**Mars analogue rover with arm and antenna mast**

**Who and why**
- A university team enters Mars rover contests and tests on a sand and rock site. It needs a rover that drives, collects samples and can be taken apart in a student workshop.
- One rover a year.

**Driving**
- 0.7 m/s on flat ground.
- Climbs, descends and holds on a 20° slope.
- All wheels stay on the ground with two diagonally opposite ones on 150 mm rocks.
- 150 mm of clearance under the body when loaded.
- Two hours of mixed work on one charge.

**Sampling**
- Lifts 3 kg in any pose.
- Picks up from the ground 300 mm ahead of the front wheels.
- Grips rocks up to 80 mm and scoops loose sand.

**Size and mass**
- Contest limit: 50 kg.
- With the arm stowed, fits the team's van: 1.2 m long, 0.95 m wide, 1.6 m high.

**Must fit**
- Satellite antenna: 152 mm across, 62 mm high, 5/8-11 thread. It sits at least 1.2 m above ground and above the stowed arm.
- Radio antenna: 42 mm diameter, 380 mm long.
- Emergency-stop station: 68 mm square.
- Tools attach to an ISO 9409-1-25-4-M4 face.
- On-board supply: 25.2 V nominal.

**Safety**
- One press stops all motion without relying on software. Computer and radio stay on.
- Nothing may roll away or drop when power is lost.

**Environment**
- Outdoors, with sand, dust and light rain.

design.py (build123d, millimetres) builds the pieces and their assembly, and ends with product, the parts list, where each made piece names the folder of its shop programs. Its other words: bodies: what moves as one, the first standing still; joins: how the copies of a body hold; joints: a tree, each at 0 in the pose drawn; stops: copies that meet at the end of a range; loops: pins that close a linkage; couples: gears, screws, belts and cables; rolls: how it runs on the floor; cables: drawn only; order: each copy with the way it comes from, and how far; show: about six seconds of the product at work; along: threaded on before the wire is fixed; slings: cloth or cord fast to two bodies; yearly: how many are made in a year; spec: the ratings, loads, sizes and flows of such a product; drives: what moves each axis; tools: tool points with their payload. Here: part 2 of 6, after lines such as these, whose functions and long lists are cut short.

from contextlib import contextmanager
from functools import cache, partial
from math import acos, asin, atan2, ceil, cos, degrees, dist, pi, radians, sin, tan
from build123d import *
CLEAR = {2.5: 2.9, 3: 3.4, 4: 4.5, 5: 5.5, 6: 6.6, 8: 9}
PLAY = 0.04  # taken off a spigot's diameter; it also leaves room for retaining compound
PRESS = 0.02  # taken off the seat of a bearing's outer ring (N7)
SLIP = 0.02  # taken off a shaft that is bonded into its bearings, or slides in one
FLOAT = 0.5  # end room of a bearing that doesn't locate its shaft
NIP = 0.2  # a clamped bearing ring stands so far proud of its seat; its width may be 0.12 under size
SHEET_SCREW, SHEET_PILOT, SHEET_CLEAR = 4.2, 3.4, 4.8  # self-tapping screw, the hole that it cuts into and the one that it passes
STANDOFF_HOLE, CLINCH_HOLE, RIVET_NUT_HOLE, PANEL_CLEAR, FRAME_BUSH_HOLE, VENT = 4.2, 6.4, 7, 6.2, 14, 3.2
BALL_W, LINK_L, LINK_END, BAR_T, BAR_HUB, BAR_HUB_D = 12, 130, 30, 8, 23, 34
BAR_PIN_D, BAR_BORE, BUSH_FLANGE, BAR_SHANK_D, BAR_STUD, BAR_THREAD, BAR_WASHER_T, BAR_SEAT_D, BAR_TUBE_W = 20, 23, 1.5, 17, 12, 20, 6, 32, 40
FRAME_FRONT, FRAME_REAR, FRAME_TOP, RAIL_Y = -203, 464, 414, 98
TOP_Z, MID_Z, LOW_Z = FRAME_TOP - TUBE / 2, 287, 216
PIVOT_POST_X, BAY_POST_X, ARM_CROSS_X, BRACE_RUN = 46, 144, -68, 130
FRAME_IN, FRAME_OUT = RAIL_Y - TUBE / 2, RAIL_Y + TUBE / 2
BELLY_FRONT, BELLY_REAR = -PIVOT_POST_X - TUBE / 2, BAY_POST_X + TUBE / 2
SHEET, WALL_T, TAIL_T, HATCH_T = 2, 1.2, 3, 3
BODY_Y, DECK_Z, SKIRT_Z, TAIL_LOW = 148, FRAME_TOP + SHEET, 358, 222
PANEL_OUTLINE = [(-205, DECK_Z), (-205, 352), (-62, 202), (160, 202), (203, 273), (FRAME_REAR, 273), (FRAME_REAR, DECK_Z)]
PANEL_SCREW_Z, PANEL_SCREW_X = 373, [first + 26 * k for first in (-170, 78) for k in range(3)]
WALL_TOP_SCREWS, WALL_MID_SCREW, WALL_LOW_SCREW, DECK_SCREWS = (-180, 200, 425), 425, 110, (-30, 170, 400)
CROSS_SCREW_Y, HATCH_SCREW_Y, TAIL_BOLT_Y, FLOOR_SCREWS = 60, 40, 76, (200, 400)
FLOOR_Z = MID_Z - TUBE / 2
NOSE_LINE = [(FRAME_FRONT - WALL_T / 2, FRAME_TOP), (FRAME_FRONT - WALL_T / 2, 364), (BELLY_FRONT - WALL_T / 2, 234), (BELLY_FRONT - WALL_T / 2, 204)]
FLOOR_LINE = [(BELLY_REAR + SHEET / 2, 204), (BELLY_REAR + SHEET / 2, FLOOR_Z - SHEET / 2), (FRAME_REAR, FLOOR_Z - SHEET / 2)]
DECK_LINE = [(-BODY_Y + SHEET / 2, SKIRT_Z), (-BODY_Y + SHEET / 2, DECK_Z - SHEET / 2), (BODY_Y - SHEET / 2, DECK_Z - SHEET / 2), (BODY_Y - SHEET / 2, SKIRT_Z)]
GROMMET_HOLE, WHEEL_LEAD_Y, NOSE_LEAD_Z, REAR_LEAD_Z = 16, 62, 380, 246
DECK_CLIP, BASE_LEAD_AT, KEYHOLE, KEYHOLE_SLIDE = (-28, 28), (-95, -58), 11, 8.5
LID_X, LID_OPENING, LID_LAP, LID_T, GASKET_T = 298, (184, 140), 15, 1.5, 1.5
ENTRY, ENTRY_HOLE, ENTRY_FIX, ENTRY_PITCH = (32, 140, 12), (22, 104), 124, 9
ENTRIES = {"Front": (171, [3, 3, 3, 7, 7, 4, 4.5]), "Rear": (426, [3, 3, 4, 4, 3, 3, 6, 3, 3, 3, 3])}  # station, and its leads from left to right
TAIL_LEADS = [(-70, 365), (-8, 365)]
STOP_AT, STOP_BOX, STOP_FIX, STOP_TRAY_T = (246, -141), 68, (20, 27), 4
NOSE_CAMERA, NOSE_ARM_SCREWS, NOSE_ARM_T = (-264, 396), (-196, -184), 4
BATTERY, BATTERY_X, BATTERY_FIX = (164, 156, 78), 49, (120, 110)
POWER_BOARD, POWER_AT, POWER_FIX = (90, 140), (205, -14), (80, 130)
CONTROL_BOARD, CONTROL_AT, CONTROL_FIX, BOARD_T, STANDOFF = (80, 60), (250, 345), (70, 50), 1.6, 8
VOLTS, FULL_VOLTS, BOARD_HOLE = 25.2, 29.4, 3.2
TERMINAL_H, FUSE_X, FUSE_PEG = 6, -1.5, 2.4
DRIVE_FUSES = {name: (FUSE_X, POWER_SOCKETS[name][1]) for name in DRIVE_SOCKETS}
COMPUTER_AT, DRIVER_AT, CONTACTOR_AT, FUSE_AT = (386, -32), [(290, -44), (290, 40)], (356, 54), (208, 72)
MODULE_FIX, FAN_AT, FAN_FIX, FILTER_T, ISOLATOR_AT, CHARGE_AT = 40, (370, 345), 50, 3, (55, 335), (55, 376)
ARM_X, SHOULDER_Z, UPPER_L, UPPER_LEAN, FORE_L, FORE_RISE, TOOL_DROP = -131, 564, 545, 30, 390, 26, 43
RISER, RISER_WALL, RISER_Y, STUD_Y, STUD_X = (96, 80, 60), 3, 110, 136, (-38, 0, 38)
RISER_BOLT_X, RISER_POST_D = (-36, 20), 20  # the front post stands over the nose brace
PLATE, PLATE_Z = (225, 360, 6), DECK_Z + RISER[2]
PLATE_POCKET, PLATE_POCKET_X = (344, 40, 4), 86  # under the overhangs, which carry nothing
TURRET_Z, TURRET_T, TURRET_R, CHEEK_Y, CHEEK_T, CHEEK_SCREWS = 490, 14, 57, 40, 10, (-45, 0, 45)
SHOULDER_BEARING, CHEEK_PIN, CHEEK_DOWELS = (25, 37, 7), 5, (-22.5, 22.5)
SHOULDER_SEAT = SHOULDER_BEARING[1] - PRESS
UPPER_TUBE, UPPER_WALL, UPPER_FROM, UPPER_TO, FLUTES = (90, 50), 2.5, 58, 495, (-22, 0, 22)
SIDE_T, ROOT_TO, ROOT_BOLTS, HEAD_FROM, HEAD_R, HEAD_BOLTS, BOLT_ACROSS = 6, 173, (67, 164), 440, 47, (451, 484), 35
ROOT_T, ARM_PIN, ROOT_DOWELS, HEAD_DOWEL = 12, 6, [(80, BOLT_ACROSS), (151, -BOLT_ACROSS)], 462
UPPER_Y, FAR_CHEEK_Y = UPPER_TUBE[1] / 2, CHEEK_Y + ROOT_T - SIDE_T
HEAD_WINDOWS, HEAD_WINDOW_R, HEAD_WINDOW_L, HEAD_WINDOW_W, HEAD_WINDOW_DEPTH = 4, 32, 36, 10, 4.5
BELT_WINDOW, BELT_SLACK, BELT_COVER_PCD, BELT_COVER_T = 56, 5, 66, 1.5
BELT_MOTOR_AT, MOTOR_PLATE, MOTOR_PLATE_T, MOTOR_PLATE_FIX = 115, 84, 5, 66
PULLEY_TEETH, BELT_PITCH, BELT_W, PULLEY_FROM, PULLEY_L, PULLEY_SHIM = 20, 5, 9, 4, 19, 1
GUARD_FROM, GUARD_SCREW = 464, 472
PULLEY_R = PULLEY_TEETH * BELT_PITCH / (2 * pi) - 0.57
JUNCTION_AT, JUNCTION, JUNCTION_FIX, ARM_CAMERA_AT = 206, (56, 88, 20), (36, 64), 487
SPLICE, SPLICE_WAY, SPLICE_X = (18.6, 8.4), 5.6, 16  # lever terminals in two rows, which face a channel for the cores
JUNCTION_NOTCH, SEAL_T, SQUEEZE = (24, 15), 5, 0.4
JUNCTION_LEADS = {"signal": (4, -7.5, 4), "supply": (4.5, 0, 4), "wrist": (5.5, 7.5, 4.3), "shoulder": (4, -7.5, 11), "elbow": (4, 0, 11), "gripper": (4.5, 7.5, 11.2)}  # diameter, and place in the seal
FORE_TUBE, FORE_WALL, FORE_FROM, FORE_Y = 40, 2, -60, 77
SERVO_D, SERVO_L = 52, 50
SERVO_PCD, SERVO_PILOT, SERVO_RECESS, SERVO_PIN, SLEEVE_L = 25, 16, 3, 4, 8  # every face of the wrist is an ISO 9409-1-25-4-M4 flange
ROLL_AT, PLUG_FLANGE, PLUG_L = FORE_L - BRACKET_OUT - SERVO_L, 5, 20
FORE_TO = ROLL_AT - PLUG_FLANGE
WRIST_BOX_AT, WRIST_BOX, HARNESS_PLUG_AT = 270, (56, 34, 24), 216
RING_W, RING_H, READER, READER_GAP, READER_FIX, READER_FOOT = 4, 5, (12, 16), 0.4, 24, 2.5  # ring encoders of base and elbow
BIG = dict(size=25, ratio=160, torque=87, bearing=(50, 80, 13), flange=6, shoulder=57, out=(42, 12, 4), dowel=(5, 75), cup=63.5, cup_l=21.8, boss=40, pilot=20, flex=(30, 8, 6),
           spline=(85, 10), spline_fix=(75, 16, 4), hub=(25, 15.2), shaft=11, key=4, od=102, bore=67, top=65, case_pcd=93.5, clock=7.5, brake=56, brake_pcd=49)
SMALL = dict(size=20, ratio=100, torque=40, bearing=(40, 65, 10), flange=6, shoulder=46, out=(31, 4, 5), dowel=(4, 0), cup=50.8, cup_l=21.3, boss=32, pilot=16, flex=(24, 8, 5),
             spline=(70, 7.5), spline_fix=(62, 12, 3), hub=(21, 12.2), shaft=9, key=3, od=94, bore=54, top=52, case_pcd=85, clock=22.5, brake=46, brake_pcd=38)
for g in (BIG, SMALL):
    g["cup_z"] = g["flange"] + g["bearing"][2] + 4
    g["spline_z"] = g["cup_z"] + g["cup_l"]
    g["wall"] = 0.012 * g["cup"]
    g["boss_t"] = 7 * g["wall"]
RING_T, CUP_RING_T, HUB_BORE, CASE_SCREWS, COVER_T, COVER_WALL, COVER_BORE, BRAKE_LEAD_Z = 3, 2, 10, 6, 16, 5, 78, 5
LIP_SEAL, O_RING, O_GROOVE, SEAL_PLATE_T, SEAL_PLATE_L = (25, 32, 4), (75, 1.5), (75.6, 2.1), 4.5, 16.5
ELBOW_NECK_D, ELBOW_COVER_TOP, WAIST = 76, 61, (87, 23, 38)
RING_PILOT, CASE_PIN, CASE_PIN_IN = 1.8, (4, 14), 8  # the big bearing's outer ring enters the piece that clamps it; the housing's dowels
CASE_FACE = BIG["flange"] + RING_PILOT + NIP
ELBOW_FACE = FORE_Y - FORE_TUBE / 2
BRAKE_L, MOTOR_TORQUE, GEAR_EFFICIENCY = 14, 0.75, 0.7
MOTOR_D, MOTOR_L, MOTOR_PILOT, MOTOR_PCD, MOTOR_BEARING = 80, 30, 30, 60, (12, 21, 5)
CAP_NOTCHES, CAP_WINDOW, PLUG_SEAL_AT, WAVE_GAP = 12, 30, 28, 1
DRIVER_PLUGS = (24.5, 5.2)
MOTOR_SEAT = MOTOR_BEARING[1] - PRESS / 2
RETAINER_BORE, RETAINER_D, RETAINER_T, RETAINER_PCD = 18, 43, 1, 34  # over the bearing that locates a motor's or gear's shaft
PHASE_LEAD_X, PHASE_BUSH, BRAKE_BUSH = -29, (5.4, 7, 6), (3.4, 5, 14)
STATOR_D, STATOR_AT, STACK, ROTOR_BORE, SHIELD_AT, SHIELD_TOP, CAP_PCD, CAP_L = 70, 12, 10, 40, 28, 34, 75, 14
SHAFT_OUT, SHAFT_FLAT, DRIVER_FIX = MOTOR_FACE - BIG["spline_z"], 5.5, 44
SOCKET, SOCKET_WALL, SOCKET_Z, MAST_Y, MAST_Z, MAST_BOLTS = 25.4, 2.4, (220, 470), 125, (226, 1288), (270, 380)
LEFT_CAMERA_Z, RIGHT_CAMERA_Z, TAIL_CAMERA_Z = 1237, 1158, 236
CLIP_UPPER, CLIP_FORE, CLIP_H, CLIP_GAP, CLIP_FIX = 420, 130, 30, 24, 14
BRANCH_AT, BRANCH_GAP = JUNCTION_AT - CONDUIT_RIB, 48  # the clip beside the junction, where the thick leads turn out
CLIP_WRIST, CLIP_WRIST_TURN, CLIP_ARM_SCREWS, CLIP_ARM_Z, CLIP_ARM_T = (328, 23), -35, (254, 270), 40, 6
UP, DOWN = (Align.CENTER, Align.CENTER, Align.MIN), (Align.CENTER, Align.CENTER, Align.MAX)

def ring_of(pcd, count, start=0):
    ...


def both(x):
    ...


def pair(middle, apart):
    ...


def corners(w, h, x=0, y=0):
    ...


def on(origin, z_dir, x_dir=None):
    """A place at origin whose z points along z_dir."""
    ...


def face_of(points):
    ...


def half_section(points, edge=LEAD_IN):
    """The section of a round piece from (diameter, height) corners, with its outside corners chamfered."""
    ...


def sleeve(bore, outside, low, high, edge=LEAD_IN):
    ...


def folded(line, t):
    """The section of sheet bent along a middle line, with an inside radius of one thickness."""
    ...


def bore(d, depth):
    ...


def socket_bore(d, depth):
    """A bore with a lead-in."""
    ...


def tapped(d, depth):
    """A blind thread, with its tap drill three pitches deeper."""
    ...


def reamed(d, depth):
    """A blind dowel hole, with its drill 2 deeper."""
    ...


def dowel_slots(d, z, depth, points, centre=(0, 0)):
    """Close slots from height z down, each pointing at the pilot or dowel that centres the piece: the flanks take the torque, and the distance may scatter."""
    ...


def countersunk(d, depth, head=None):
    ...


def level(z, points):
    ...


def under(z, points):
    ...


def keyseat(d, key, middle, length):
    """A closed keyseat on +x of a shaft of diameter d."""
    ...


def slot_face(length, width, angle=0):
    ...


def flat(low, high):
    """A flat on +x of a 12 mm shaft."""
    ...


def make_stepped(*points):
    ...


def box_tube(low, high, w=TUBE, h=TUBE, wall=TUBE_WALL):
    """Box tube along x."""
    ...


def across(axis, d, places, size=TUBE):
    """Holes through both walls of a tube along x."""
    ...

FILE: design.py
def make_deck():
    with BuildPart() as p:
        extrude(Plane.YZ.offset(PANEL_OUTLINE[0][0]) * folded(DECK_LINE, SHEET), amount=FRAME_REAR - PANEL_OUTLINE[0][0], dir=(1, 0, 0))
        for places, d in (([(ARM_X, 0)], BIG["od"] + 4), ([(ARM_X + x, y) for x in RISER_BOLT_X for y in both(RAIL_Y)], CLEAR[8]), ([(LINK_L, 0)], BAR_SEAT_D),
                          ([(x, y) for x in DECK_SCREWS for y in both(RAIL_Y)], SHEET_CLEAR), ([BASE_LEAD_AT], GROMMET_HOLE), (LID_SCREWS + ENTRY_SCREWS, CLINCH_HOLE),
                          ([(x, DECK_CLIP[1]) for x in pair(DECK_CLIP[0], CLIP_FIX)] + STOP_TRAY_SCREWS, SHEET_PILOT)):
            with level(DECK_Z, places):
                bore(d, SHEET)
        with BuildSketch(Plane.XY.offset(DECK_Z)):
            with Locations((LID_X, 0)):
                RectangleRounded(*LID_OPENING, 8)
            with Locations([(x, 0) for x, _ in ENTRIES.values()]):
                RectangleRounded(*ENTRY_HOLE, 2)
        extrude(amount=-SHEET, mode=Mode.SUBTRACT)
        with Locations([on((x, s * BODY_Y, PANEL_SCREW_Z), (0, s, 0)) for x in PANEL_SCREW_X for s in (-1, 1)]):
            bore(CLINCH_HOLE, SHEET)
        with Locations([on((x, -BODY_Y, NOSE_CAMERA[1]), (0, -1, 0)) for x in NOSE_ARM_SCREWS]):
            countersunk(3, SHEET)
    return p.part


STOP_TRAY_SCREWS = [(STOP_AT[0] + x, STOP_AT[1] + 12) for x in both(42)]
LID_SCREWS = [(LID_X + x, y) for x in (0, *both(LID_OPENING[0] / 2)) for y in both((LID_OPENING[1] + LID_LAP) / 2)]
ENTRY_SCREWS = [(x, y) for x, _ in ENTRIES.values() for y in both(ENTRY_FIX / 2)]


def make_bay_lid(t=LID_T, opening=None):
    """Lies over fuses, drivers and sockets, so that a hand reaches them from above."""
    with BuildPart() as p:
        with BuildSketch():
            with Locations((LID_X, 0)):
                RectangleRounded(*(size + 2 * LID_LAP for size in LID_OPENING), 8)
                if opening:
                    RectangleRounded(*opening, 8, mode=Mode.SUBTRACT)
            with Locations(LID_SCREWS):
                Circle(CLEAR[5] / 2, mode=Mode.SUBTRACT)
        extrude(amount=t)
    return p.part


def make_lid_gasket():
    return make_bay_lid(GASKET_T, LID_OPENING)


def entry_ways(leads):
    return [(0, (k - (len(leads) - 1) / 2) * ENTRY_PITCH) for k in range(len(leads))]


def make_cable_entry(leads):
    """A frame that parts lengthwise and closes round finished leads, each in a slit seal; their plugs pass the hole under it."""
    with BuildPart() as p:
        Box(*ENTRY, align=UP)
        fillet(p.edges().filter_by(Axis.Z), 6)
        for at, d in zip(entry_ways(leads), leads):
            with level(ENTRY[2], [at]):
                bore(d, ENTRY[2])
        with level(ENTRY[2], [(0, y) for y in both(ENTRY_FIX / 2)]):
            bore(CLEAR[5], ENTRY[2])
    return p.part


def make_nose_panel():
    with BuildPart() as p:
        extrude(Plane.XZ.offset(-FRAME_OUT) * folded(NOSE_LINE, WALL_T), amount=2 * FRAME_OUT, dir=(0, -1, 0))
        for x, z, half, d in ((FRAME_FRONT, TOP_Z, CROSS_SCREW_Y, SHEET_CLEAR), (BELLY_FRONT, LOW_Z, CROSS_SCREW_Y, PANEL_CLEAR), (FRAME_FRONT, NOSE_LEAD_Z, WHEEL_LEAD_Y, GROMMET_HOLE)):
            with Locations([on((x, y, z), (1, 0, 0)) for y in both(half)]):
                bore(d, WALL_T)
    return p.part


MODULES_AT = [COMPUTER_AT, *DRIVER_AT, CONTACTOR_AT, FUSE_AT]
FLOOR_FIX = [(x, y) for x in FLOOR_SCREWS for y in both(RAIL_Y)]
MODULE_SCREWS = [(x + dx, y) for x, y in MODULES_AT for dx in both(MODULE_FIX / 2)]


def make_bay_floor():
    with BuildPart() as p:
        extrude(Plane.XZ.offset(-FRAME_OUT) * folded(FLOOR_LINE, SHEET), amount=2 * FRAME_OUT, dir=(0, -1, 0))
        for z, half, d in ((LOW_Z, CROSS_SCREW_Y, PANEL_CLEAR), (REAR_LEAD_Z, WHEEL_LEAD_Y, GROMMET_HOLE)):
            with Locations([on((BELLY_REAR + SHEET, y, z), (1, 0, 0)) for y in both(half)]):
                bore(d, SHEET)
        for places, d in ((FLOOR_FIX, PANEL_CLEAR), (MODULE_SCREWS, CLEAR[4]), (corners(*POWER_FIX, *POWER_AT), STANDOFF_HOLE)):
            with level(FLOOR_Z, places):
                bore(d, SHEET)
    return p.part


HATCH_SCREWS = [(x, y) for x in (-PIVOT_POST_X, BAY_POST_X) for y in both(HATCH_SCREW_Y)]


def make_battery_hatch():
    """It hangs in keyholes: with its screws slackened it stays up, until it is pushed sideways and lowered."""
    with BuildPart() as p:
        with BuildSketch():
            with Locations(((BELLY_FRONT + BELLY_REAR) / 2, 0)):
                RectangleRounded(BELLY_REAR - BELLY_FRONT - 1, 2 * FRAME_OUT - 1, 4)
            with Locations(corners(*BATTERY_FIX, BATTERY_X)):
                Circle(PANEL_CLEAR / 2, mode=Mode.SUBTRACT)
            with Locations([(x, y + KEYHOLE_SLIDE / 2) for x, y in HATCH_SCREWS]):
                SlotCenterToCenter(KEYHOLE_SLIDE, CLEAR[5], rotation=90, mode=Mode.SUBTRACT)
            with Locations([(x, y + KEYHOLE_SLIDE) for x, y in HATCH_SCREWS]):
                Circle(KEYHOLE / 2, mode=Mode.SUBTRACT)
        extrude(amount=HATCH_T)
    return p.part


def make_tail_panel():
    with BuildPart() as p:
        with BuildSketch():
            with Locations((0, (DECK_Z + TAIL_LOW) / 2)):
                RectangleRounded(2 * BODY_Y, DECK_Z - TAIL_LOW, 2)
            for places, d in (([(y, z) for y in both(TAIL_BOLT_Y) for z in (MID_Z, TOP_Z)], CLEAR[6]), ([(y, z) for y in both(MAST_Y) for z in MAST_BOLTS], CLEAR[5]),
                              ([ISOLATOR_AT], 22), ([*TAIL_LEADS, CHARGE_AT], GROMMET_HOLE), ([(0, TAIL_CAMERA_Z)], CLEAR[4])):
                with Locations(places):
                    Circle(d / 2, mode=Mode.SUBTRACT)
        extrude(amount=TAIL_T)
    return p.part


def make_nose_camera_arm():
    with BuildPart() as p:
        with BuildSketch():
            with Locations(((NOSE_CAMERA[0] + NOSE_ARM_SCREWS[1]) / 2 - 2, 0)):
                RectangleRounded(NOSE_ARM_SCREWS[1] - NOSE_CAMERA[0] + 22, 26, 4)
            with Locations((NOSE_CAMERA[0], 0)):
                Circle(CLEAR[4] / 2, mode=Mode.SUBTRACT)
        extrude(amount=NOSE_ARM_T)
        with level(NOSE_ARM_T, [(x, 0) for x in NOSE_ARM_SCREWS]):
            bore(3, NOSE_ARM_T)
    return p.part


# ================================================================ Electrics
def make_board(size, fix, pegs=()):
    with BuildPart() as p:
        with BuildSketch():
            Rectangle(*size)
            with Locations(corners(*fix)):
                Circle(BOARD_HOLE / 2, mode=Mode.SUBTRACT)
            for at in pegs:
                with Locations(at):
                    Circle(FUSE_PEG / 2, mode=Mode.SUBTRACT)
        extrude(amount=BOARD_T)
    return p.part


def make_power_board():
    return make_board(POWER_BOARD, POWER_FIX, DRIVE_FUSES.values())


def make_control_board():
    return make_board(CONTROL_BOARD, CONTROL_FIX)


def make_unit(size, screws, d=4, fins=0, plugs=()):
    """A bought unit that stands on z = 0, with tapped feet, and with sockets (x, y, w, l) on top."""
    with BuildPart() as p:
        Box(*size, align=UP)
        fillet(p.edges().filter_by(Axis.Z), 3)
        if fins:
            with Locations((0, 0, size[2])), GridLocations(6, 0, fins, 1):
                Box(3, size[1], size[2] / 4, align=DOWN, mode=Mode.SUBTRACT)
        for x, y, w, l in plugs:
            with Locations((x, y, size[2])):
                Box(w, l, 7, align=UP)
        with under(0, screws):
            bore(d, 9)
    return p.part


def make_fan():
    with BuildPart() as p:
        Box(60, 60, 15, align=UP)
        fillet(p.edges().filter_by(Axis.Z), 4)
        Hole(28.5)
        Cylinder(14.5, 12, align=UP)
        with Locations((0, 0, 7)), PolarLocations(21.5, 7):
            Box(16, 14, 1, rotation=(35, 0, 0))
        for d in (14, 26, 38, 50):  # finger guard
            revolve(sleeve(d - 1.6, d + 1.6, 13.5, 15, 0), Axis.Z)
        with Locations((0, 0, 13.5)):
            Box(58, 2, 1.5, align=UP)
            Box(2, 58, 1.5, align=UP)
        with level(15, corners(FAN_FIX, FAN_FIX)):
            bore(4, 15)
    return p.part


def make_vent_filter():
    with BuildPart() as p:
        Box(60, 60, FILTER_T, align=UP)
        fillet(p.edges().filter_by(Axis.Z), 4)
        with Locations((0, 0, FILTER_T)), GridLocations(6, 6, 7, 7):
            Box(4, 4, FILTER_T, align=DOWN, mode=Mode.SUBTRACT)  # the mat behind the grid is left off
        with level(FILTER_T, corners(FAN_FIX, FAN_FIX)):
            bore(CLEAR[4], FILTER_T)
    return p.part


def make_isolator():
    with BuildPart() as p:
        revolve(half_section([(0, -42), (44, -42), (44, 0), (21.8, 0), (21.8, 14), (0, 14)], 0), Axis.Z)
        with Locations((0, 0, 14)):
            Box(6, 20, 10, align=UP)
    return p.part


def make_stop_tray():
    """Carries the stop box out over the deck's edge; its lip lies down the side panel."""
    edge = -BODY_Y - SHEET - 0.3 - STOP_AT[1]
    with BuildPart() as p:
        with BuildSketch():
            RectangleRounded(STOP_BOX, STOP_BOX, 5)
            with Locations((0, STOP_TRAY_SCREWS[0][1] - STOP_AT[1])):
                SlotOverall(98, 16)
        extrude(amount=STOP_TRAY_T)
        extrude(Plane.YZ * face_of([(edge, 0), (edge - 22, 0), (edge - 4, -16), (edge, -16)]), amount=26, both=True)
        with level(STOP_TRAY_T, [(x - STOP_AT[0], y - STOP_AT[1]) for x, y in STOP_TRAY_SCREWS]):
            bore(SHEET_CLEAR, STOP_TRAY_T)
        with under(0, [(x, STOP_FIX[1]) for x in both(STOP_FIX[0])]):
            countersunk(4, STOP_TRAY_T)
    return p.part


def make_stop_base():
    with BuildPart() as p:
        Box(STOP_BOX - 2, STOP_BOX - 2, 27, align=UP)
        fillet(p.edges().filter_by(Axis.Z), 6)
        with under(0, [(x, STOP_FIX[1]) for x in both(STOP_FIX[0])]):
            bore(4, 9)
    return p.part


def make_stop_lid():
    with BuildPart() as p:
        Box(STOP_BOX, STOP_BOX, 24, align=UP)
        fillet(p.edges().filter_by(Axis.Z), 6)
        fillet(p.edges().group_by(Axis.Z)[-1], 3)
    return p.part


def make_stop_button():
    return make_stepped((0, 0), (29, 0), (29, 12), (26, 12), (26, 16), (35, 18), (36, 28), (30, 32), (0, 33))


# ================================================================ Strain wave gear units
def case_screws(g, turned=0):
    return ring_of(g["case_pcd"], CASE_SCREWS, 30 + turned)


def case_pins(turned=0):
    return ring_of(BIG["case_pcd"], 2, turned)


def spline_screws(g):
    return ring_of(*g["spline_fix"][:2])


def cup_screws(g):
    return ring_of(*g["flex"][:2], g["clock"])


def out_dowels(g):
    return ring_of(g["out"][0], 2, g["dowel"][1])


def out_screws(g):
    return [at for at in ring_of(*g["out"][:2], 180 / g["out"][1]) if all(dist(at, pin) > 1 for pin in out_dowels(g))]


def make_gear_housing():
    """The bearing's outer ring stands out of it as a pilot; two dowels in either end take the gear's reaction. The waist ends well under the circular spline's seat."""
    g, seat, w = BIG, BIG["bearing"][1] - PRESS / 2, BIG["bearing"][2]
    with BuildPart() as p:
        revolve(half_section([(seat, CASE_FACE), (g["od"], CASE_FACE), (g["od"], g["top"]), (g["spline"][0], g["top"]), (g["spline"][0], g["spline_z"]),
                              (g["bore"], g["spline_z"]), (g["bore"], g["flange"] + w), (seat, g["flange"] + w)]), Axis.Z)
        revolve(sleeve(WAIST[0], g["od"] + 1, *WAIST[1:], 0), Axis.Z, mode=Mode.SUBTRACT)
        with under(CASE_FACE, case_screws(g)):
            tapped(4, 11)
        with level(g["top"], case_screws(g)):
            tapped(4, 12)
        for end in (under(CASE_FACE, case_pins()), level(g["top"], case_pins())):
            with end:
                reamed(CASE_PIN[0], CASE_PIN_IN + 1)
        with level(g["spline_z"], spline_screws(g)):
            tapped(4, 12)
    return p.part


def make_elbow_housing():
    g, seat, w, neck = SMALL, SMALL["bearing"][1] - PRESS / 2, SMALL["bearing"][2], ELBOW_FACE - UPPER_Y - SIDE_T
    with BuildPart() as p:
        revolve(half_section([(seat, g["flange"] + NIP), (g["od"], g["flange"] + NIP), (g["od"], neck), (ELBOW_NECK_D - PLAY, neck), (ELBOW_NECK_D - PLAY, g["top"]), (g["spline"][0], g["top"]),
                              (g["spline"][0], g["spline_z"]), (g["bore"], g["spline_z"]), (g["bore"], g["flange"] + w), (seat, g["flange"] + w)]), Axis.Z)
        with level(neck, case_screws(g)):
            bore(CLEAR[4], neck)
        with level(g["spline_z"], spline_screws(g)):
            tapped(3, 12.5)
    return p.part


def make_output_hub(g=BIG):
    """Joins the flexspline to the inner ring of the output bearing; a step leaves the cup's diaphragm free to flex."""
    d, w, low, step = g["bearing"][0] + PRESS / 2, g["bearing"][2], g["flange"] + 0.2, g["cup_z"] - 1
    with BuildPart() as p:
        revolve(half_section([(g["pilot"], low), (d, low), (d, g["flange"] + w), (g["shoulder"], g["flange"] + w), (g["shoulder"], step), (g["boss"], step), (g["boss"], g["cup_z"]),
                              (g["pilot"] - PLAY, g["cup_z"]), (g["pilot"] - PLAY, g["cup_z"] + 2), (HUB_BORE, g["cup_z"] + 2), (HUB_BORE, low + 3), (g["pilot"], low + 3)]), Axis.Z)
        for places, hole in ((out_screws(g), g["out"][2]), (out_dowels(g), g["dowel"][0]), (cup_screws(g), g["flex"][2])):
            with level(g["cup_z"], places):
                bore(hole, g["cup_z"])
    return p.part


def make_elbow_hub():
    return make_output_hub(SMALL)


def make_cup_ring(g=BIG):
    """Spreads the screws' load over the flexspline's boss."""
    with BuildPart() as p:
        with BuildSketch():
            Circle(g["boss"] / 2 + 1)
            Circle(g["pilot"] / 2 - 1, mode=Mode.SUBTRACT)
            with Locations(cup_screws(g)):
                Circle(CLEAR[g["flex"][2]] / 2, mode=Mode.SUBTRACT)
        extrude(amount=CUP_RING_T)
    return p.part


def make_elbow_cup_ring():
    return make_cup_ring(SMALL)

def make_output_flange(g=BIG, low=0):
    """Clamps the output bearing's inner ring, and centres the link."""
    pilot, top = g["pilot"] - PLAY, g["flange"]
    with BuildPart() as p:
        revolve(half_section([(10, low - 2), (pilot, low - 2), (pilot, low), (g["shoulder"], low), (g["shoulder"], top), (pilot, top), (pilot, top + 2.5), (10, top + 2.5)]), Axis.Z)
        with level(top, out_screws(g)):
            bore(CLEAR[g["out"][2]], top - low)
        dowel_slots(g["dowel"][0], top, top - low, out_dowels(g))
    return p.part


def make_turret_flange():
    return make_output_flange(BIG, PLATE_Z + RING_PILOT + BIG["flange"] - TURRET_Z)


def make_elbow_flange():
    return make_output_flange(SMALL)


def make_clamp_ring():
    """Its lip bears on the bearing's outer ring, and its skirt stays clear of the housing."""
    ring, top = BIG["bearing"][1], RING_T + RING_PILOT
    with BuildPart() as p:
        revolve(half_section([(ring - 8, 0), (BIG["od"], 0), (BIG["od"], top), (ring + PLAY, top), (ring + PLAY, RING_T), (ring - 8, RING_T)]), Axis.Z)
        with level(top, case_screws(BIG)):
            bore(CLEAR[4], top)
    return p.part


def make_elbow_clamp_ring():
    with BuildPart() as p:
        with BuildSketch():
            Circle(SMALL["od"] / 2)
            Circle(SMALL["bearing"][1] / 2 - 4, mode=Mode.SUBTRACT)
        extrude(amount=RING_T)
        with level(RING_T, case_screws(SMALL)):
            bore(CLEAR[4], RING_T)
    return p.part


def make_spacer_ring():
    """Takes the cheek's place between housing and cover in the base joint."""
    with BuildPart() as p:
        revolve(sleeve(BIG["spline"][0], BIG["od"], 0, CHEEK_T), Axis.Z)
        with level(CHEEK_T, case_screws(BIG)):
            bore(CLEAR[4], CHEEK_T)
    return p.part


def make_gear_cover():
    spigot, low, ceiling = BIG["spline"][0] - PLAY, -CHEEK_T - 4, COVER_T - COVER_WALL
    with BuildPart() as p:
        revolve(half_section([(COVER_BORE, low), (spigot, low), (spigot, 0), (BIG["od"], 0), (BIG["od"], COVER_T), (MOTOR_PILOT, COVER_T), (MOTOR_PILOT, ceiling), (COVER_BORE, ceiling)]), Axis.Z)
        with level(COVER_T, case_screws(BIG)):
            bore(CLEAR[4], COVER_T)
        with under(ceiling, ring_of(MOTOR_PCD, 4, 45)):
            countersunk(4, COVER_WALL)
        with level(COVER_T, ring_of(BIG["brake_pcd"], 3)):
            bore(3, COVER_WALL)
        with Locations(on((BIG["od"] / 2, 0, BRAKE_LEAD_Z), (1, 0, 0))):
            bore(BRAKE_BUSH[1], 14)
    return p.part


def make_seal_plate():
    """Keeps the gear's grease off the brake, on which it lies: an O-ring seals it in the cover, a lip seal on the wave generator's hub."""
    (d, seat, w), rim, land = LIP_SEAL, COVER_BORE - PLAY, (SEAL_PLATE_T - O_GROOVE[1]) / 2
    with BuildPart() as p:
        revolve(half_section([(d + 2, 0), (rim, 0), (rim, SEAL_PLATE_T / 2), (COVER_BORE - 0.2, SEAL_PLATE_T / 2), (COVER_BORE - 0.2, SEAL_PLATE_T), (seat + 6, SEAL_PLATE_T), (seat + 6, SEAL_PLATE_L),
                              (seat, SEAL_PLATE_L), (seat, SEAL_PLATE_L - w), (d + 2, SEAL_PLATE_L - w)]), Axis.Z)
        revolve(sleeve(O_GROOVE[0], COVER_BORE + 1, land, land + O_GROOVE[1], 0), Axis.Z, mode=Mode.SUBTRACT)
        with level(SEAL_PLATE_T, ring_of(BIG["brake_pcd"], 3)):
            bore(CLEAR[3], SEAL_PLATE_T)
    return p.part


def make_lip_seal():
    d, od, w = LIP_SEAL
    return make_stepped((d + 2, 0), (od + 0.1, 0), (od + 0.1, w), (od - 2, w), (od - 2, 1.2), (d + 3, 1.2), (d + 2, w - 0.6), (d - 0.3, w - 1.2))


def make_v_ring():
    """As fitted: it grips the base gear, and its lip lies on the deck."""
    d = BIG["od"] - 0.4
    return make_stepped((d, 3), (d + 10, -0.2), (d + 12, -0.2), (d + 12, 0.4), (d + 4, 3.6), (d + 12, 4), (d + 9, 9), (d, 9))


def make_o_ring():
    with BuildPart() as p:
        Torus(sum(O_RING) / 2, O_RING[1] / 2)
    return p.part


RETAINER_SCREWS = ring_of(RETAINER_PCD, 3)


def make_bearing_retainer():
    """Shuts a bearing's outer ring in its seat: a wave generator is drawn into its cup while it drives, and pushed out while it brakes."""
    with BuildPart() as p:
        with BuildSketch():
            Circle(RETAINER_D / 2)
            Circle(RETAINER_BORE / 2, mode=Mode.SUBTRACT)
            with Locations(RETAINER_SCREWS):
                Circle(CLEAR[3] / 2, mode=Mode.SUBTRACT)
        extrude(amount=RETAINER_T)
    return p.part


def make_elbow_cover():
    g, seat, w = SMALL, MOTOR_SEAT, MOTOR_BEARING[2]
    top = ELBOW_COVER_TOP - g["spline_z"] - g["spline"][1]
    with BuildPart() as p:
        revolve(half_section([(g["bore"], 0), (g["spline"][0] - PLAY, 0), (g["spline"][0] - PLAY, top), (seat - 3, top), (seat - 3, top - 1), (seat, top - 1), (seat, top - 1 - w), (g["bore"], top - 1 - w)]), Axis.Z)
        with level(top, spline_screws(g)):
            bore(CLEAR[3], top)
        with level(top, RETAINER_SCREWS):
            bore(3, w + 1)
    return p.part


def make_elbow_shaft():
    """From the wave generator through the pulley to the brake."""
    g, d = SMALL, MOTOR_BEARING[0] - SLIP
    top, pulley = ELBOW_FACE + UPPER_Y + SIDE_T + BRAKE_L - g["spline_z"], ELBOW_FACE + PULLEY_FROM - g["spline_z"]
    with BuildPart() as p:
        revolve(half_section([(0, 0.2), (g["shaft"] - SLIP, 0.2), (g["shaft"] - SLIP, g["hub"][1]), (d, g["hub"][1]), (d, top), (0, top)]), Axis.Z)
        keyseat(g["shaft"], g["key"], 6, 10)
        flat(pulley, pulley + 10)
        flat(top - BRAKE_L - 0.5, top)
        for end in (under(0.2, [(0, 0)]), level(top, [(0, 0)])):
            with end:
                tapped(3, 8)
    return p.part


def make_circular_spline(g):
    with BuildPart() as p:
        revolve(sleeve(g["cup"] + 0.1, g["spline"][0] - 0.02, 0, g["spline"][1]), Axis.Z)  # its fine teeth are left smooth
        with level(g["spline"][1], spline_screws(g)):
            bore(g["spline_fix"][2] + 0.5, g["spline"][1])
    return p.part


def make_flexspline(g):
    d, t, low, top, boss = 0.993 * g["cup"], g["wall"], -g["cup_l"], g["spline"][1], g["boss"]
    with BuildPart() as p:
        revolve(half_section([(g["pilot"], low), (boss, low), (boss, low + t / 2), (d - 8 * t, low + t / 2), (d - t, low + 4 * t), (d - t, -t), (d, 0), (d, top), (d - 3 * t, top),
                              (d - 3 * t, low + 4.5 * t), (d - 9 * t, low + 1.5 * t), (boss, low + 1.5 * t), (boss, low + g["boss_t"]), (g["pilot"], low + g["boss_t"])], 0), Axis.Z)
        with level(low + g["boss_t"], ring_of(*g["flex"][:2])):
            bore(CLEAR[g["flex"][2]], g["boss_t"])
    return p.part


def make_wave_generator(g):
    (hub, top), w = g["hub"], g["spline"][1] - 0.3
    with BuildPart() as p:
        revolve(half_section([(g["shaft"], 0), (0.95 * g["cup"], 0), (0.95 * g["cup"], w), (hub, w), (hub, top), (g["shaft"], top)], 0.3), Axis.Z)
        with Locations((g["shaft"] / 2 - 0.05 * g["key"], 0, 0)):
            Box(g["key"], g["key"], top, align=UP, mode=Mode.SUBTRACT)
    return p.part


def make_brake(g):
    with BuildPart() as p:
        revolve(sleeve(20, g["brake"], 0, BRAKE_L, 0.8), Axis.Z)
        with level(BRAKE_L, ring_of(g["brake_pcd"], 3)):
            bore(CLEAR[3], BRAKE_L)
    return p.part


def make_brake_hub():
    with BuildPart() as p:
        with BuildSketch(Plane.XY.offset(1)):
            Circle(9.9)
            Circle(MOTOR_BEARING[0] / 2 + 0.02, mode=Mode.SUBTRACT)
            with Locations((SHAFT_FLAT + 1.02, 0)):
                Rectangle(2, 8)
        extrude(amount=BRAKE_L - 1.5)
    return p.part


# ================================================================ Joint motor
def make_motor_housing():
    seat, w = MOTOR_SEAT, MOTOR_BEARING[2]
    with BuildPart() as p:
        revolve(half_section([(seat - 3, -2), (MOTOR_PILOT - PLAY, -2), (MOTOR_PILOT - PLAY, 0), (MOTOR_D, 0), (MOTOR_D, MOTOR_L), (STATOR_D, MOTOR_L), (STATOR_D, STATOR_AT),
                              (STATOR_D - 2, STATOR_AT), (STATOR_D - 2, w), (seat, w), (seat, 0), (seat - 3, 0)]), Axis.Z)
        with under(0, ring_of(MOTOR_PCD, 4, 45)):
            bore(4, w)
        with level(w, RETAINER_SCREWS):
            bore(3, w)
        with level(MOTOR_L, ring_of(CAP_PCD, 3, 60)):
            tapped(2.5, 7)
    return p.part


def make_end_shield():
    """The rear bearing slides in its bore, against a wave washer."""
    seat, w = MOTOR_BEARING[1] + SLIP, MOTOR_BEARING[2]
    top, flange = SHIELD_TOP - SHIELD_AT, MOTOR_L - SHIELD_AT
    with BuildPart() as p:
        revolve(half_section([(seat, -WAVE_GAP), (seat + 6, -WAVE_GAP), (seat + 6, 0), (STATOR_D - PLAY, 0), (STATOR_D - PLAY, flange), (MOTOR_D, flange), (MOTOR_D, top), (seat - 3, top), (seat - 3, w), (seat, w)]), Axis.Z)
        with level(top, ring_of(CAP_PCD, 3, 60)):
            bore(CLEAR[2.5], top)
        with level(top, ring_of(DRIVER_FIX, 2, 90)):
            bore(2.5, top)
        with level(top, [(PHASE_LEAD_X, 0)]):
            bore(PHASE_BUSH[1], top)
    return p.part


def make_motor_shaft():
    d, w, hub = MOTOR_BEARING[0] - SLIP, MOTOR_BEARING[2], BIG["hub"][1] - SHAFT_OUT
    low, top = 0.2 - SHAFT_OUT, SHIELD_TOP + 0.5
    with BuildPart() as p:
        revolve(half_section([(0, low), (BIG["shaft"] - SLIP, low), (BIG["shaft"] - SLIP, hub), (d, hub), (d, w), (14.5, w), (14.5, STATOR_AT - 1), (ROTOR_BORE - PLAY, STATOR_AT - 1),
                              (ROTOR_BORE - PLAY, STATOR_AT + STACK + 1), (14.5, STATOR_AT + STACK + 1), (14.5, SHIELD_AT - WAVE_GAP), (d, SHIELD_AT - WAVE_GAP), (d, top), (0, top)]), Axis.Z)
        keyseat(BIG["shaft"], BIG["key"], low + 7.3, 12)
        flat(hub - 0.5, -3)
        with under(low, [(0, 0)]):
            tapped(3, 8)
        with level(top, [(0, 0)]):
            bore(6.1, 2.5)  # encoder magnet
    return p.part


def make_motor_cap():
    """Bedded on the end shield in silicone. Its lid and two cheeks squeeze the seal round the plugs, which stand out in a notch."""
    with BuildPart() as p:
        revolve(half_section([(MOTOR_D - 4, 0), (MOTOR_D, 0), (MOTOR_D, CAP_L), (0, CAP_L), (0, CAP_L - 2), (MOTOR_D - 4, CAP_L - 2)], 0.8), Axis.Z)
        with level(0, ring_of(CAP_PCD - 3, 3, 60)):
            Cylinder(3.6, CAP_L - 1, align=UP)
        with level(CAP_L, ring_of(CAP_PCD, 3, 60)):
            bore(CLEAR[2.5], CAP_L)
        with Locations((PLUG_SEAL_AT, 0, 0)):
            Box(SEAL_T + 2, CAP_WINDOW + 4, CAP_L - 1, align=(Align.MIN, Align.CENTER, Align.MIN))
        with Locations((PLUG_SEAL_AT, 0, -2), (PLUG_SEAL_AT + SEAL_T, 0, 0)):
            Box(20, CAP_WINDOW, CAP_L, align=(Align.MIN, Align.CENTER, Align.MIN), mode=Mode.SUBTRACT)
        with Locations((0, 0, CAP_L)), PolarLocations(MOTOR_D / 2, CAP_NOTCHES, 180 / CAP_NOTCHES):
            Box(2.4, 5, 1.2, align=DOWN, mode=Mode.SUBTRACT)
    return p.part


def make_plug_seal():
    """Stretched over the driver's plugs; it shuts the cap's window."""
    with BuildPart() as p:
        with BuildSketch():
            Rectangle(CAP_WINDOW + 2 * SQUEEZE, CAP_L - 2 + SQUEEZE, align=(Align.CENTER, Align.MIN))
            with Locations((0, 3 + BOARD_T + DRIVER_PLUGS[1] / 2)):
                Rectangle(*(size - SQUEEZE for size in DRIVER_PLUGS), mode=Mode.SUBTRACT)
        extrude(amount=SEAL_T)
    return p.part


def make_stator():
    return make_stepped((52, -5), (STATOR_D - 4, -5), (STATOR_D - 4, 0), (STATOR_D - PLAY, 0), (STATOR_D - PLAY, STACK), (STATOR_D - 4, STACK), (STATOR_D - 4, STACK + 5), (52, STACK + 5), (52, STACK), (51, STACK), (51, 0), (52, 0))


def make_servo_driver():
    """Stands on two spacers of its own; the encoder chip faces the shaft."""
    with BuildPart() as p:
        with level(0, ring_of(DRIVER_FIX, 2, 90)):
            Cylinder(2.5, 3, align=UP)
        with Locations((4, 0, 3)):
            Box(46, 50, BOARD_T, align=UP)
        with Locations((0, 0, 3)):
            Box(5, 5, 1, align=DOWN)
        with Locations((-6, 0, 3 + BOARD_T)), GridLocations(8, 9, 2, 3):
            Box(5, 6, 1.2, align=UP)
        with level(3 + BOARD_T, ring_of(DRIVER_FIX, 2, 90)):
            bore(CLEAR[2.5], 5)
    return p.part


def make_driver_plugs():
    with BuildPart() as p:
        with Locations((33, 0, 3 + BOARD_T)), GridLocations(0, 14, 1, 2):
            Box(24, 10.5, DRIVER_PLUGS[1], align=UP)
        with Locations((27, 0, 3 + BOARD_T)):
            Box(12, *DRIVER_PLUGS, align=UP)
    return p.part


# ================================================================ Arm structure
def make_riser():
    """One drilling serves the left and the right side."""
    length, w, h = RISER
    with BuildPart() as p:
        box_tube(-length / 2, length / 2, w, h, RISER_WALL)
        for places, upper, lower in (([(x, RISER_Y - RAIL_Y) for at in RISER_BOLT_X for x in both(at)], CLEAR[8], CLEAR[8]), ([(x, RISER_Y - STUD_Y) for x in STUD_X], CLEAR[6], 11)):
            with level(h / 2, places):
                bore(upper, RISER_WALL)
            with under(-h / 2, places):
                bore(lower, RISER_WALL)
    return p.part


def make_riser_post():
    """Stands in the riser over the top rail, so that an M8 screw clamps the arm plate to the frame through solid metal: 12 kN, against 1.6 kN from the shoulder's peak."""
    with BuildPart() as p:
        revolve(sleeve(CLEAR[8], RISER_POST_D, 0, RISER[2] - 2 * RISER_WALL), Axis.Z)
    return p.part


def make_arm_plate():
    """Its recess centres the base bearing and clamps the outer ring; two slots take the housing's dowels."""
    with BuildPart() as p:
        with BuildSketch():
            RectangleRounded(*PLATE[:2], 3)
            for places, d in (([(0, 0)], BIG["bearing"][1] - 8), ([(x, y) for x in STUD_X for y in both(STUD_Y)], CLEAR[6]), ([(BASE_LEAD_AT[0] - ARM_X, BASE_LEAD_AT[1])], GROMMET_HOLE)):
                with Locations(places):
                    Circle(d / 2, mode=Mode.SUBTRACT)
        extrude(amount=PLATE[2])
        with under(0, [(0, 0)]):
            socket_bore(BIG["bearing"][1] + SLIP, RING_PILOT)
        with BuildSketch(), Locations([(x, 0) for x in both(PLATE_POCKET_X)]):
            SlotOverall(*PLATE_POCKET[:2], rotation=90)
        extrude(amount=PLATE_POCKET[2], mode=Mode.SUBTRACT)
        for places, d in ((case_screws(BIG), CLEAR[4]), (reader_screws(BIG["shoulder"]), 3)):
            with level(PLATE[2], places):
                bore(d, PLATE[2])
        dowel_slots(CASE_PIN[0], PLATE[2], PLATE[2], case_pins())
        with level(PLATE[2], [(x, y) for x in RISER_BOLT_X for y in both(RAIL_Y)]):
            countersunk(8, PLATE[2])
    return p.part


def make_turret_base():
    edges = lambda places: Locations([on((x, y, TURRET_T / 2), (0, y / abs(y), 0)) for x in places for y in (-CHEEK_Y, FAR_CHEEK_Y)])
    with BuildPart() as p:
        with Locations((0, (FAR_CHEEK_Y - CHEEK_Y) / 2, 0)):
            Box(2 * TURRET_R, CHEEK_Y + FAR_CHEEK_Y, TURRET_T, align=UP)
        with under(0, [(0, 0)]):
            socket_bore(BIG["pilot"], TURRET_T)
        dowel_slots(BIG["dowel"][0], TURRET_T, TURRET_T, [(x, -y) for x, y in out_dowels(BIG)])
        with level(TURRET_T, link_screws()):
            bore(CLEAR[4], TURRET_T)
            bore(8, 4.5)
        with edges(CHEEK_SCREWS):
            tapped(6, 14)
        with edges(CHEEK_DOWELS):
            reamed(CHEEK_PIN, 10)
    return p.part


def link_screws():
    """The big gear's output screws, as they lie on a piece that faces away from the gear."""
    return [(x, -y) for x, y in out_screws(BIG)]


def reader_screws(ring_bore):
    return [(ring_bore / 2 + RING_W + READER_GAP + READER[0] / 2 + READER_FOOT, y) for y in both(READER_FIX / 2)]


def make_ring_reader(height):
    """Its sensing face looks along -x; its gap is set with a feeler."""
    with BuildPart() as p:
        Box(*READER, height, align=UP)
        extrude(Pos(READER_FOOT, 0) * slot_face(READER_FIX + 7, 7, 90), amount=3)
        with level(3, [(READER_FOOT, y) for y in both(READER_FIX / 2)]):
            bore(CLEAR[3], 3)
    return p.part


def round_ended(r, length):
    """A plate's outline: round about the origin, and square at x = length."""
    with BuildSketch() as s:
        with BuildLine():
            way = 1 if length > 0 else -1
            ThreePointArc((0, r), (-way * r, 0), (0, -r))
            Polyline((0, -r), (length, -r), (length, r), (0, r))
        make_face()
    return s.sketch.face()


CHEEK_FIX, CHEEK_PINS = ([(SHOULDER_Z - TURRET_Z - TURRET_T / 2, y) for y in places] for places in (CHEEK_SCREWS, CHEEK_DOWELS))


def cheek_foot():
    """Two dowels, in a hole and a slot, hold the cheek's bore in line with the other's; the screws only clamp."""
    with level(CHEEK_T, CHEEK_FIX):
        bore(CLEAR[6], CHEEK_T)
        bore(11, 6)
    with level(CHEEK_T, CHEEK_PINS[:1]):
        bore(CHEEK_PIN, CHEEK_T)
    dowel_slots(CHEEK_PIN, CHEEK_T, CHEEK_T, CHEEK_PINS[1:], CHEEK_PINS[0])


def make_drive_cheek():
    with BuildPart() as p:
        extrude(round_ended(TURRET_R, SHOULDER_Z - TURRET_Z), amount=CHEEK_T, dir=(0, 0, 1))
        with level(CHEEK_T, [(0, 0)]):
            socket_bore(BIG["spline"][0], CHEEK_T)
        with level(CHEEK_T, case_screws(BIG, 90)):
            bore(CLEAR[4], CHEEK_T)
        dowel_slots(CASE_PIN[0], CHEEK_T, CHEEK_T, case_pins(90))
        cheek_foot()
    return p.part


def make_bearing_cheek():
    with BuildPart() as p:
        extrude(round_ended(TURRET_R, SHOULDER_Z - TURRET_Z), amount=CHEEK_T, dir=(0, 0, 1))
        with under(0, [(0, 0)]):
            socket_bore(SHOULDER_SEAT, SHOULDER_BEARING[2] + 1)
            bore(32, CHEEK_T)
        with level(CHEEK_T, ring_of(48, 2)):
            bore(3, CHEEK_T)
        cheek_foot()
    return p.part


def make_shoulder_pin():
    """The bearing's inner ring slides on it, so that the crossed roller bearing alone locates the arm."""
    seat, d = FAR_CHEEK_Y + 1 - UPPER_Y - ROOT_T, SHOULDER_BEARING[0] - SLIP
    with BuildPart() as p:
        revolve(half_section([(0, -3), (BIG["pilot"] - PLAY, -3), (BIG["pilot"] - PLAY, 0), (52, 0), (52, 4), (28, 4), (28, seat - 2 * FLOAT), (d, seat - 2 * FLOAT), (d, seat + 8), (0, seat + 8)]), Axis.Z)
        with level(4, link_screws()):
            bore(CLEAR[4], 4)
        with level(seat + 8, [(0, 0)]):
            bore(6.1, 2.5)  # encoder magnet
    return p.part


def make_joint_encoder():
    with BuildPart() as p:
        Cylinder(20, 10, align=UP)
        extrude(slot_face(58, 10), amount=4)
        with level(4, ring_of(48, 2)):
            bore(CLEAR[3], 4)
    return p.part


def arm_bolts(stations, origin=0):
    return [(s - origin, y) for s in stations for y in both(BOLT_ACROSS)]


def make_motor_root_plate():
    with BuildPart() as p:
        with BuildSketch():
            add(round_ended(TURRET_R, ROOT_TO))
            with Locations((BELT_MOTOR_AT + BELT_SLACK / 2, 0)):
                SlotCenterToCenter(BELT_SLACK, MOTOR_PCD + 12, mode=Mode.SUBTRACT)  # the motor slides forward to take the belt
        extrude(amount=SIDE_T)
        for places, d in (([(0, 0)], BIG["od"] + 2), (arm_bolts(ROOT_BOLTS), 5), (corners(MOTOR_PLATE_FIX, MOTOR_PLATE_FIX, BELT_MOTOR_AT), 4)):
            with level(SIDE_T, places):
                bore(d, SIDE_T)
    return p.part


BELT_COVER_SCREWS = [(BELT_MOTOR_AT + x, y) for x, y in ring_of(BELT_COVER_PCD, 2)]


def make_drive_root_plate():
    """Carries the whole arm, and the base joint's torque across its thickness."""
    with BuildPart() as p:
        extrude(round_ended(TURRET_R, ROOT_TO), amount=ROOT_T, dir=(0, 0, 1))
        for face in (level(ROOT_T, [(0, 0)]), under(0, [(0, 0)])):
            with face:
                socket_bore(BIG["pilot"], ROOT_T)
        for places, d in ((out_screws(BIG), CLEAR[4]), (arm_bolts(ROOT_BOLTS), CLEAR[5]), (ROOT_DOWELS, ARM_PIN), ([(BELT_MOTOR_AT, 0)], BELT_WINDOW), (BELT_COVER_SCREWS, 3)):
            with level(ROOT_T, places):
                bore(d, ROOT_T)
        dowel_slots(BIG["dowel"][0], ROOT_T, ROOT_T, out_dowels(BIG))
        with Locations([on((x, y, 0), (0, 0, -1)) for x, y in arm_bolts(ROOT_BOLTS)]):
            bore(10, 3)
    return p.part


def make_belt_cover():
    """Closes the window through which the belt is laid on the motor's pulley."""
    with BuildPart() as p:
        with BuildSketch():
            Circle(BELT_COVER_PCD / 2 + 5)
            with Locations(ring_of(BELT_COVER_PCD, 2)):
                Circle(CLEAR[3] / 2, mode=Mode.SUBTRACT)
        extrude(amount=BELT_COVER_T)
    return p.part


def make_motor_plate():
    with BuildPart() as p:
        with BuildSketch():
            RectangleRounded(MOTOR_PLATE, MOTOR_PLATE, 3)
            with Locations(corners(MOTOR_PLATE_FIX, MOTOR_PLATE_FIX)):
                SlotOverall(8, 5, mode=Mode.SUBTRACT)  # to tension the belt
        extrude(amount=MOTOR_PLATE_T)
        with level(MOTOR_PLATE_T, [(0, 0)]):
            socket_bore(MOTOR_PILOT, MOTOR_PLATE_T)
        with level(MOTOR_PLATE_T, ring_of(MOTOR_PCD, 4, 45)):
            bore(CLEAR[4], MOTOR_PLATE_T)
    return p.part


def make_upper_arm_tube():
    low, high = JUNCTION_AT + JUNCTION[0] / 2 + 4, HEAD_FROM - 4
    with BuildPart() as p:
        box_tube(UPPER_FROM, UPPER_TO, *UPPER_TUBE, UPPER_WALL)
        with level(UPPER_Y, arm_bolts(ROOT_BOLTS + HEAD_BOLTS)):
            bore(CLEAR[5], 2 * UPPER_Y)
        with level(UPPER_Y, [(BELT_MOTOR_AT, 0)]):
            bore(BELT_WINDOW, 2 * UPPER_Y)
        with level(UPPER_Y, arm_bolts([HEAD_DOWEL])):
            bore(ARM_PIN, 2 * UPPER_Y)
        with under(-UPPER_Y, ROOT_DOWELS[:1]):
            bore(ARM_PIN, UPPER_WALL)
        dowel_slots(ARM_PIN, UPPER_WALL - UPPER_Y, UPPER_WALL, ROOT_DOWELS[1:], ROOT_DOWELS[0])
        with level(UPPER_Y, corners(*JUNCTION_FIX[:2], JUNCTION_AT)):
            bore(SHEET_PILOT, UPPER_WALL)
        with BuildSketch(Plane.XY.offset(UPPER_Y)):
            with Locations([((low + high) / 2, y) for y in FLUTES]):
                SlotOverall(high - low, 8)
        with BuildSketch(Plane.XZ.offset(UPPER_TUBE[0] / 2)):
            with Locations(((low + high) / 2, 0)):
                SlotOverall(high - low, 8)
        extrude(amount=-1.2, mode=Mode.SUBTRACT)
        with Locations([on((s + dx, side * UPPER_TUBE[0] / 2, 0), (0, side, 0)) for s, side in ((CLIP_UPPER, 1), (BRANCH_AT, -1)) for dx in both(CLIP_FIX / 2)]):
            bore(SHEET_PILOT, UPPER_WALL)
        with Locations([on((GUARD_SCREW, side * UPPER_TUBE[0] / 2, 0), (0, side, 0)) for side in (-1, 1)]):
            bore(SHEET_PILOT, UPPER_WALL)
    return p.part


def make_belt_guard():
    """Closes the room between the head plates against fingers and grit; its origin is the elbow."""
    inside = UPPER_TUBE[0] / 2
    with BuildPart() as p:
        extrude(round_ended(HEAD_R, GUARD_FROM - UPPER_L), amount=UPPER_Y - 0.3, both=True)
        extrude(round_ended(inside, GUARD_FROM - UPPER_L), amount=UPPER_Y, both=True, mode=Mode.SUBTRACT)
        with Locations([on((GUARD_SCREW - UPPER_L, side * HEAD_R, 0), (0, side, 0)) for side in (-1, 1)]):
            bore(SHEET_CLEAR, HEAD_R - inside)
    return p.part


def make_tube_cap():
    """Closes the upper arm's lower end."""
    w, h = (size - 2 * UPPER_WALL - 0.3 for size in UPPER_TUBE)
    with BuildPart() as p:
        Box(UPPER_TUBE[0], UPPER_TUBE[1] - 0.6, 2, align=DOWN)
        with BuildSketch():
            RectangleRounded(w, h, 2.5)
            RectangleRounded(w - 4, h - 4, 0.5, mode=Mode.SUBTRACT)
        extrude(amount=5)
    return p.part


def make_gear_head_plate():
    with BuildPart() as p:
        extrude(round_ended(HEAD_R, HEAD_FROM - UPPER_L), amount=SIDE_T, dir=(0, 0, 1))
        with under(0, [(0, 0)]):
            socket_bore(ELBOW_NECK_D, SIDE_T)
        for places, d in ((case_screws(SMALL), 4), (arm_bolts(HEAD_BOLTS, UPPER_L), CLEAR[5]), (arm_bolts([HEAD_DOWEL], UPPER_L), ARM_PIN)):
            with level(SIDE_T, places):
                bore(d, SIDE_T)
    return p.part


def make_brake_head_plate():
    """Two long dowels hold its bearing in line with the gear's."""
    seat, w = MOTOR_SEAT, MOTOR_BEARING[2]
    with BuildPart() as p:
        extrude(round_ended(HEAD_R, HEAD_FROM - UPPER_L), amount=SIDE_T, dir=(0, 0, 1))
        with under(0, [(0, 0)]):
            socket_bore(seat, w)
        for places, d in (([(0, 0)], seat - 3), (ring_of(SMALL["brake_pcd"], 3), 3), (arm_bolts(HEAD_BOLTS, UPPER_L), CLEAR[5]), (arm_bolts([HEAD_DOWEL], UPPER_L), ARM_PIN), ([(ARM_CAMERA_AT - UPPER_L, 0)], 4)):
            with level(SIDE_T, places):
                bore(d, SIDE_T)
        with BuildSketch(Plane.XY.offset(SIDE_T)):
            with PolarLocations(HEAD_WINDOW_R, HEAD_WINDOWS):
                SlotOverall(HEAD_WINDOW_L, HEAD_WINDOW_W, rotation=90)
        extrude(amount=-HEAD_WINDOW_DEPTH, mode=Mode.SUBTRACT)  # they keep a floor against grit
    return p.part


def make_pulley():
    """HTD 5M; the hub with its set screw lies on z = 0."""
    teeth = PULLEY_L - BELT_W - 2
    with BuildPart() as p:
        revolve(half_section([(12.02, 0), (15, 0), (15, 0.5), (24, 0.5), (24, teeth - 1), (36, teeth - 1), (36, teeth), (2 * PULLEY_R, teeth), (2 * PULLEY_R, PULLEY_L - 1), (36, PULLEY_L - 1), (36, PULLEY_L), (12.02, PULLEY_L)], 0), Axis.Z)
        with level(PULLEY_L - 1, ring_of(2 * PULLEY_R - 1.2, PULLEY_TEETH)):
            bore(3.1, BELT_W + 1)
        with Locations(on((12, 0, 4), (1, 0, 0))):
            bore(4, 8)
    return p.part


def make_belt():
    span = UPPER_L - BELT_MOTOR_AT
    with BuildPart() as p:
        with BuildSketch():  # its teeth are left off
            SlotCenterToCenter(span, 2 * PULLEY_R + 3.5)
            SlotCenterToCenter(span, 2 * PULLEY_R + 0.04, mode=Mode.SUBTRACT)
        extrude(amount=BELT_W)
    return p.part


def make_junction_cover(size=JUNCTION, fix=corners(*JUNCTION_FIX), notches=((0, -JUNCTION[1] / 2, JUNCTION_NOTCH[0], 2 * SEAL_T, JUNCTION_NOTCH[1]),)):
    """Covers the splices where the harness branches."""
    with BuildPart() as p:
        Box(*size, align=UP)
        chamfer(p.edges().group_by(Axis.Z)[-1], 2)
        Box(size[0] - 5, size[1] - 5, size[2] - 2.5, align=UP, mode=Mode.SUBTRACT)
        with level(0, fix):
            Cylinder(5, size[2] - 1, align=UP)
        with level(size[2], fix):
            bore(SHEET_CLEAR, size[2])
        for x, y, *notch in notches:
            with Locations((x, y)):
                Box(*notch, align=UP, mode=Mode.SUBTRACT)
    return p.part


WRIST_BOX_FIX, WRIST_LEAD_Y, WRIST_LEAD_OUT = [(-18, 0), (-6, 0)], 9, 11


def make_wrist_cover():
    """Clamps the wrist's lead on the forearm behind the harness plug, and lets it out over the roll servo."""
    d = JUNCTION_LEADS["wrist"][0]
    return make_junction_cover(WRIST_BOX, WRIST_BOX_FIX, [(x, WRIST_LEAD_Y, 6, d + 0.5, h) for x, h in zip(both(WRIST_BOX[0] / 2), (d - SQUEEZE, WRIST_LEAD_OUT + d))])


def make_junction_seal():
    """The cover squeezes it on the leads, which keeps out the weather and takes their pull."""
    with BuildPart() as p:
        with BuildSketch():
            Rectangle(JUNCTION_NOTCH[0] + 2 * SQUEEZE, JUNCTION_NOTCH[1] + SQUEEZE, align=(Align.CENTER, Align.MIN))
            for d, *at in JUNCTION_LEADS.values():
                with Locations(tuple(at)):
                    Circle(d / 2, mode=Mode.SUBTRACT)
        extrude(amount=SEAL_T)
    return p.part


def splice_ways(ways):
    return [(k - (ways - 1) / 2) * SPLICE_WAY for k in range(ways)]


def make_lever_terminal(ways):
    """One pole; its entries look along -x."""
    depth, height = SPLICE
    with BuildPart() as p:
        Box(depth, ways * SPLICE_WAY + 2, height - 1, align=UP)
        with level(0, [(-2, y) for y in splice_ways(ways)]):
            Box(depth - 5, SPLICE_WAY - 1, height, align=UP)
        with Locations([on((-depth / 2, y, 3), (-1, 0, 0)) for y in splice_ways(ways)]):
            bore(4, 2)
    return p.part


def make_harness_plug():
    with BuildPart() as p:
        Box(52, 22, 16, align=UP)
        chamfer(p.edges().filter_by(Axis.X), 2)
        with level(16, [(0, 0)]):
            bore(CLEAR[4], 16)
    return p.part


def make_forearm_tube():
    half = FORE_TUBE / 2
    with BuildPart() as p:
        box_tube(FORE_FROM, FORE_TO, FORE_TUBE, FORE_TUBE, FORE_WALL)
        with level(half, [(0, 0)]):
            socket_bore(SMALL["pilot"], FORE_WALL)
        with level(half, out_screws(SMALL)):
            bore(CLEAR[5], FORE_WALL)
        dowel_slots(SMALL["dowel"][0], half, FORE_WALL, out_dowels(SMALL))
        for places, d in ((reader_screws(SMALL["od"]), 3), ([(x, 0) for x in CLIP_ARM_SCREWS], SHEET_PILOT)):
            with level(half, places):
                bore(d, FORE_WALL)
        with under(-half, out_screws(SMALL)):
            bore(9.5, FORE_WALL)  # for the screws and the key
        for axis in "yz":
            across(axis, CLEAR[4], [FORE_TO - PLUG_L / 2], FORE_TUBE)
        with Locations([on((x, -half, 0), (0, -1, 0)) for x in (*(WRIST_BOX_AT + x for x, _ in WRIST_BOX_FIX), HARNESS_PLUG_AT, *pair(CLIP_FORE, CLIP_FIX))]):
            bore(SHEET_PILOT, FORE_WALL)
    return p.part

def make_backing_plate():
    with BuildPart() as p:
        with BuildSketch():
            RectangleRounded(44, FORE_TUBE - 2 * FORE_WALL - 1, 3)
            with Locations(out_screws(SMALL)):
                Circle(CLEAR[5] / 2, mode=Mode.SUBTRACT)
        extrude(amount=3)
    return p.part


def make_forearm_plug():
    d, pilot, top = FORE_TUBE - 2 * FORE_WALL - 0.3, SERVO_PILOT - PLAY, PLUG_FLANGE + SERVO_RECESS - 0.5
    with BuildPart() as p:
        revolve(half_section([(10, -PLUG_L), (d, -PLUG_L), (d, 0), (SERVO_D, 0), (SERVO_D, PLUG_FLANGE), (pilot, PLUG_FLANGE), (pilot, top), (10, top)]), Axis.Z)
        with level(PLUG_FLANGE, SERVO_FIX):
            bore(CLEAR[4], PLUG_L + PLUG_FLANGE)
        with level(PLUG_FLANGE, [SERVO_DOWEL]):
            reamed(SERVO_PIN, 5)
        with Locations([on((x, y, -PLUG_L / 2), (x / abs(x or 1), y / abs(y or 1), 0)) for x, y in ((d / 2, 0), (-d / 2, 0), (0, d / 2), (0, -d / 2))]):
            bore(4, d / 2 - 3)
    return p.part


SERVO_FIX, SERVO_DOWEL = ring_of(SERVO_PCD, 4, 45), (SERVO_PCD / 2, 0)


def servo_face(place):
    """The tapped side of an ISO 9409-1 flange: four threads, a centring recess and a dowel hole."""
    with Locations(place):
        socket_bore(SERVO_PILOT + SLIP, SERVO_RECESS + 0.5)
        with Locations(SERVO_FIX):
            bore(4, 8)
        with Locations(SERVO_DOWEL):
            socket_bore(SERVO_PIN + SLIP, 6)
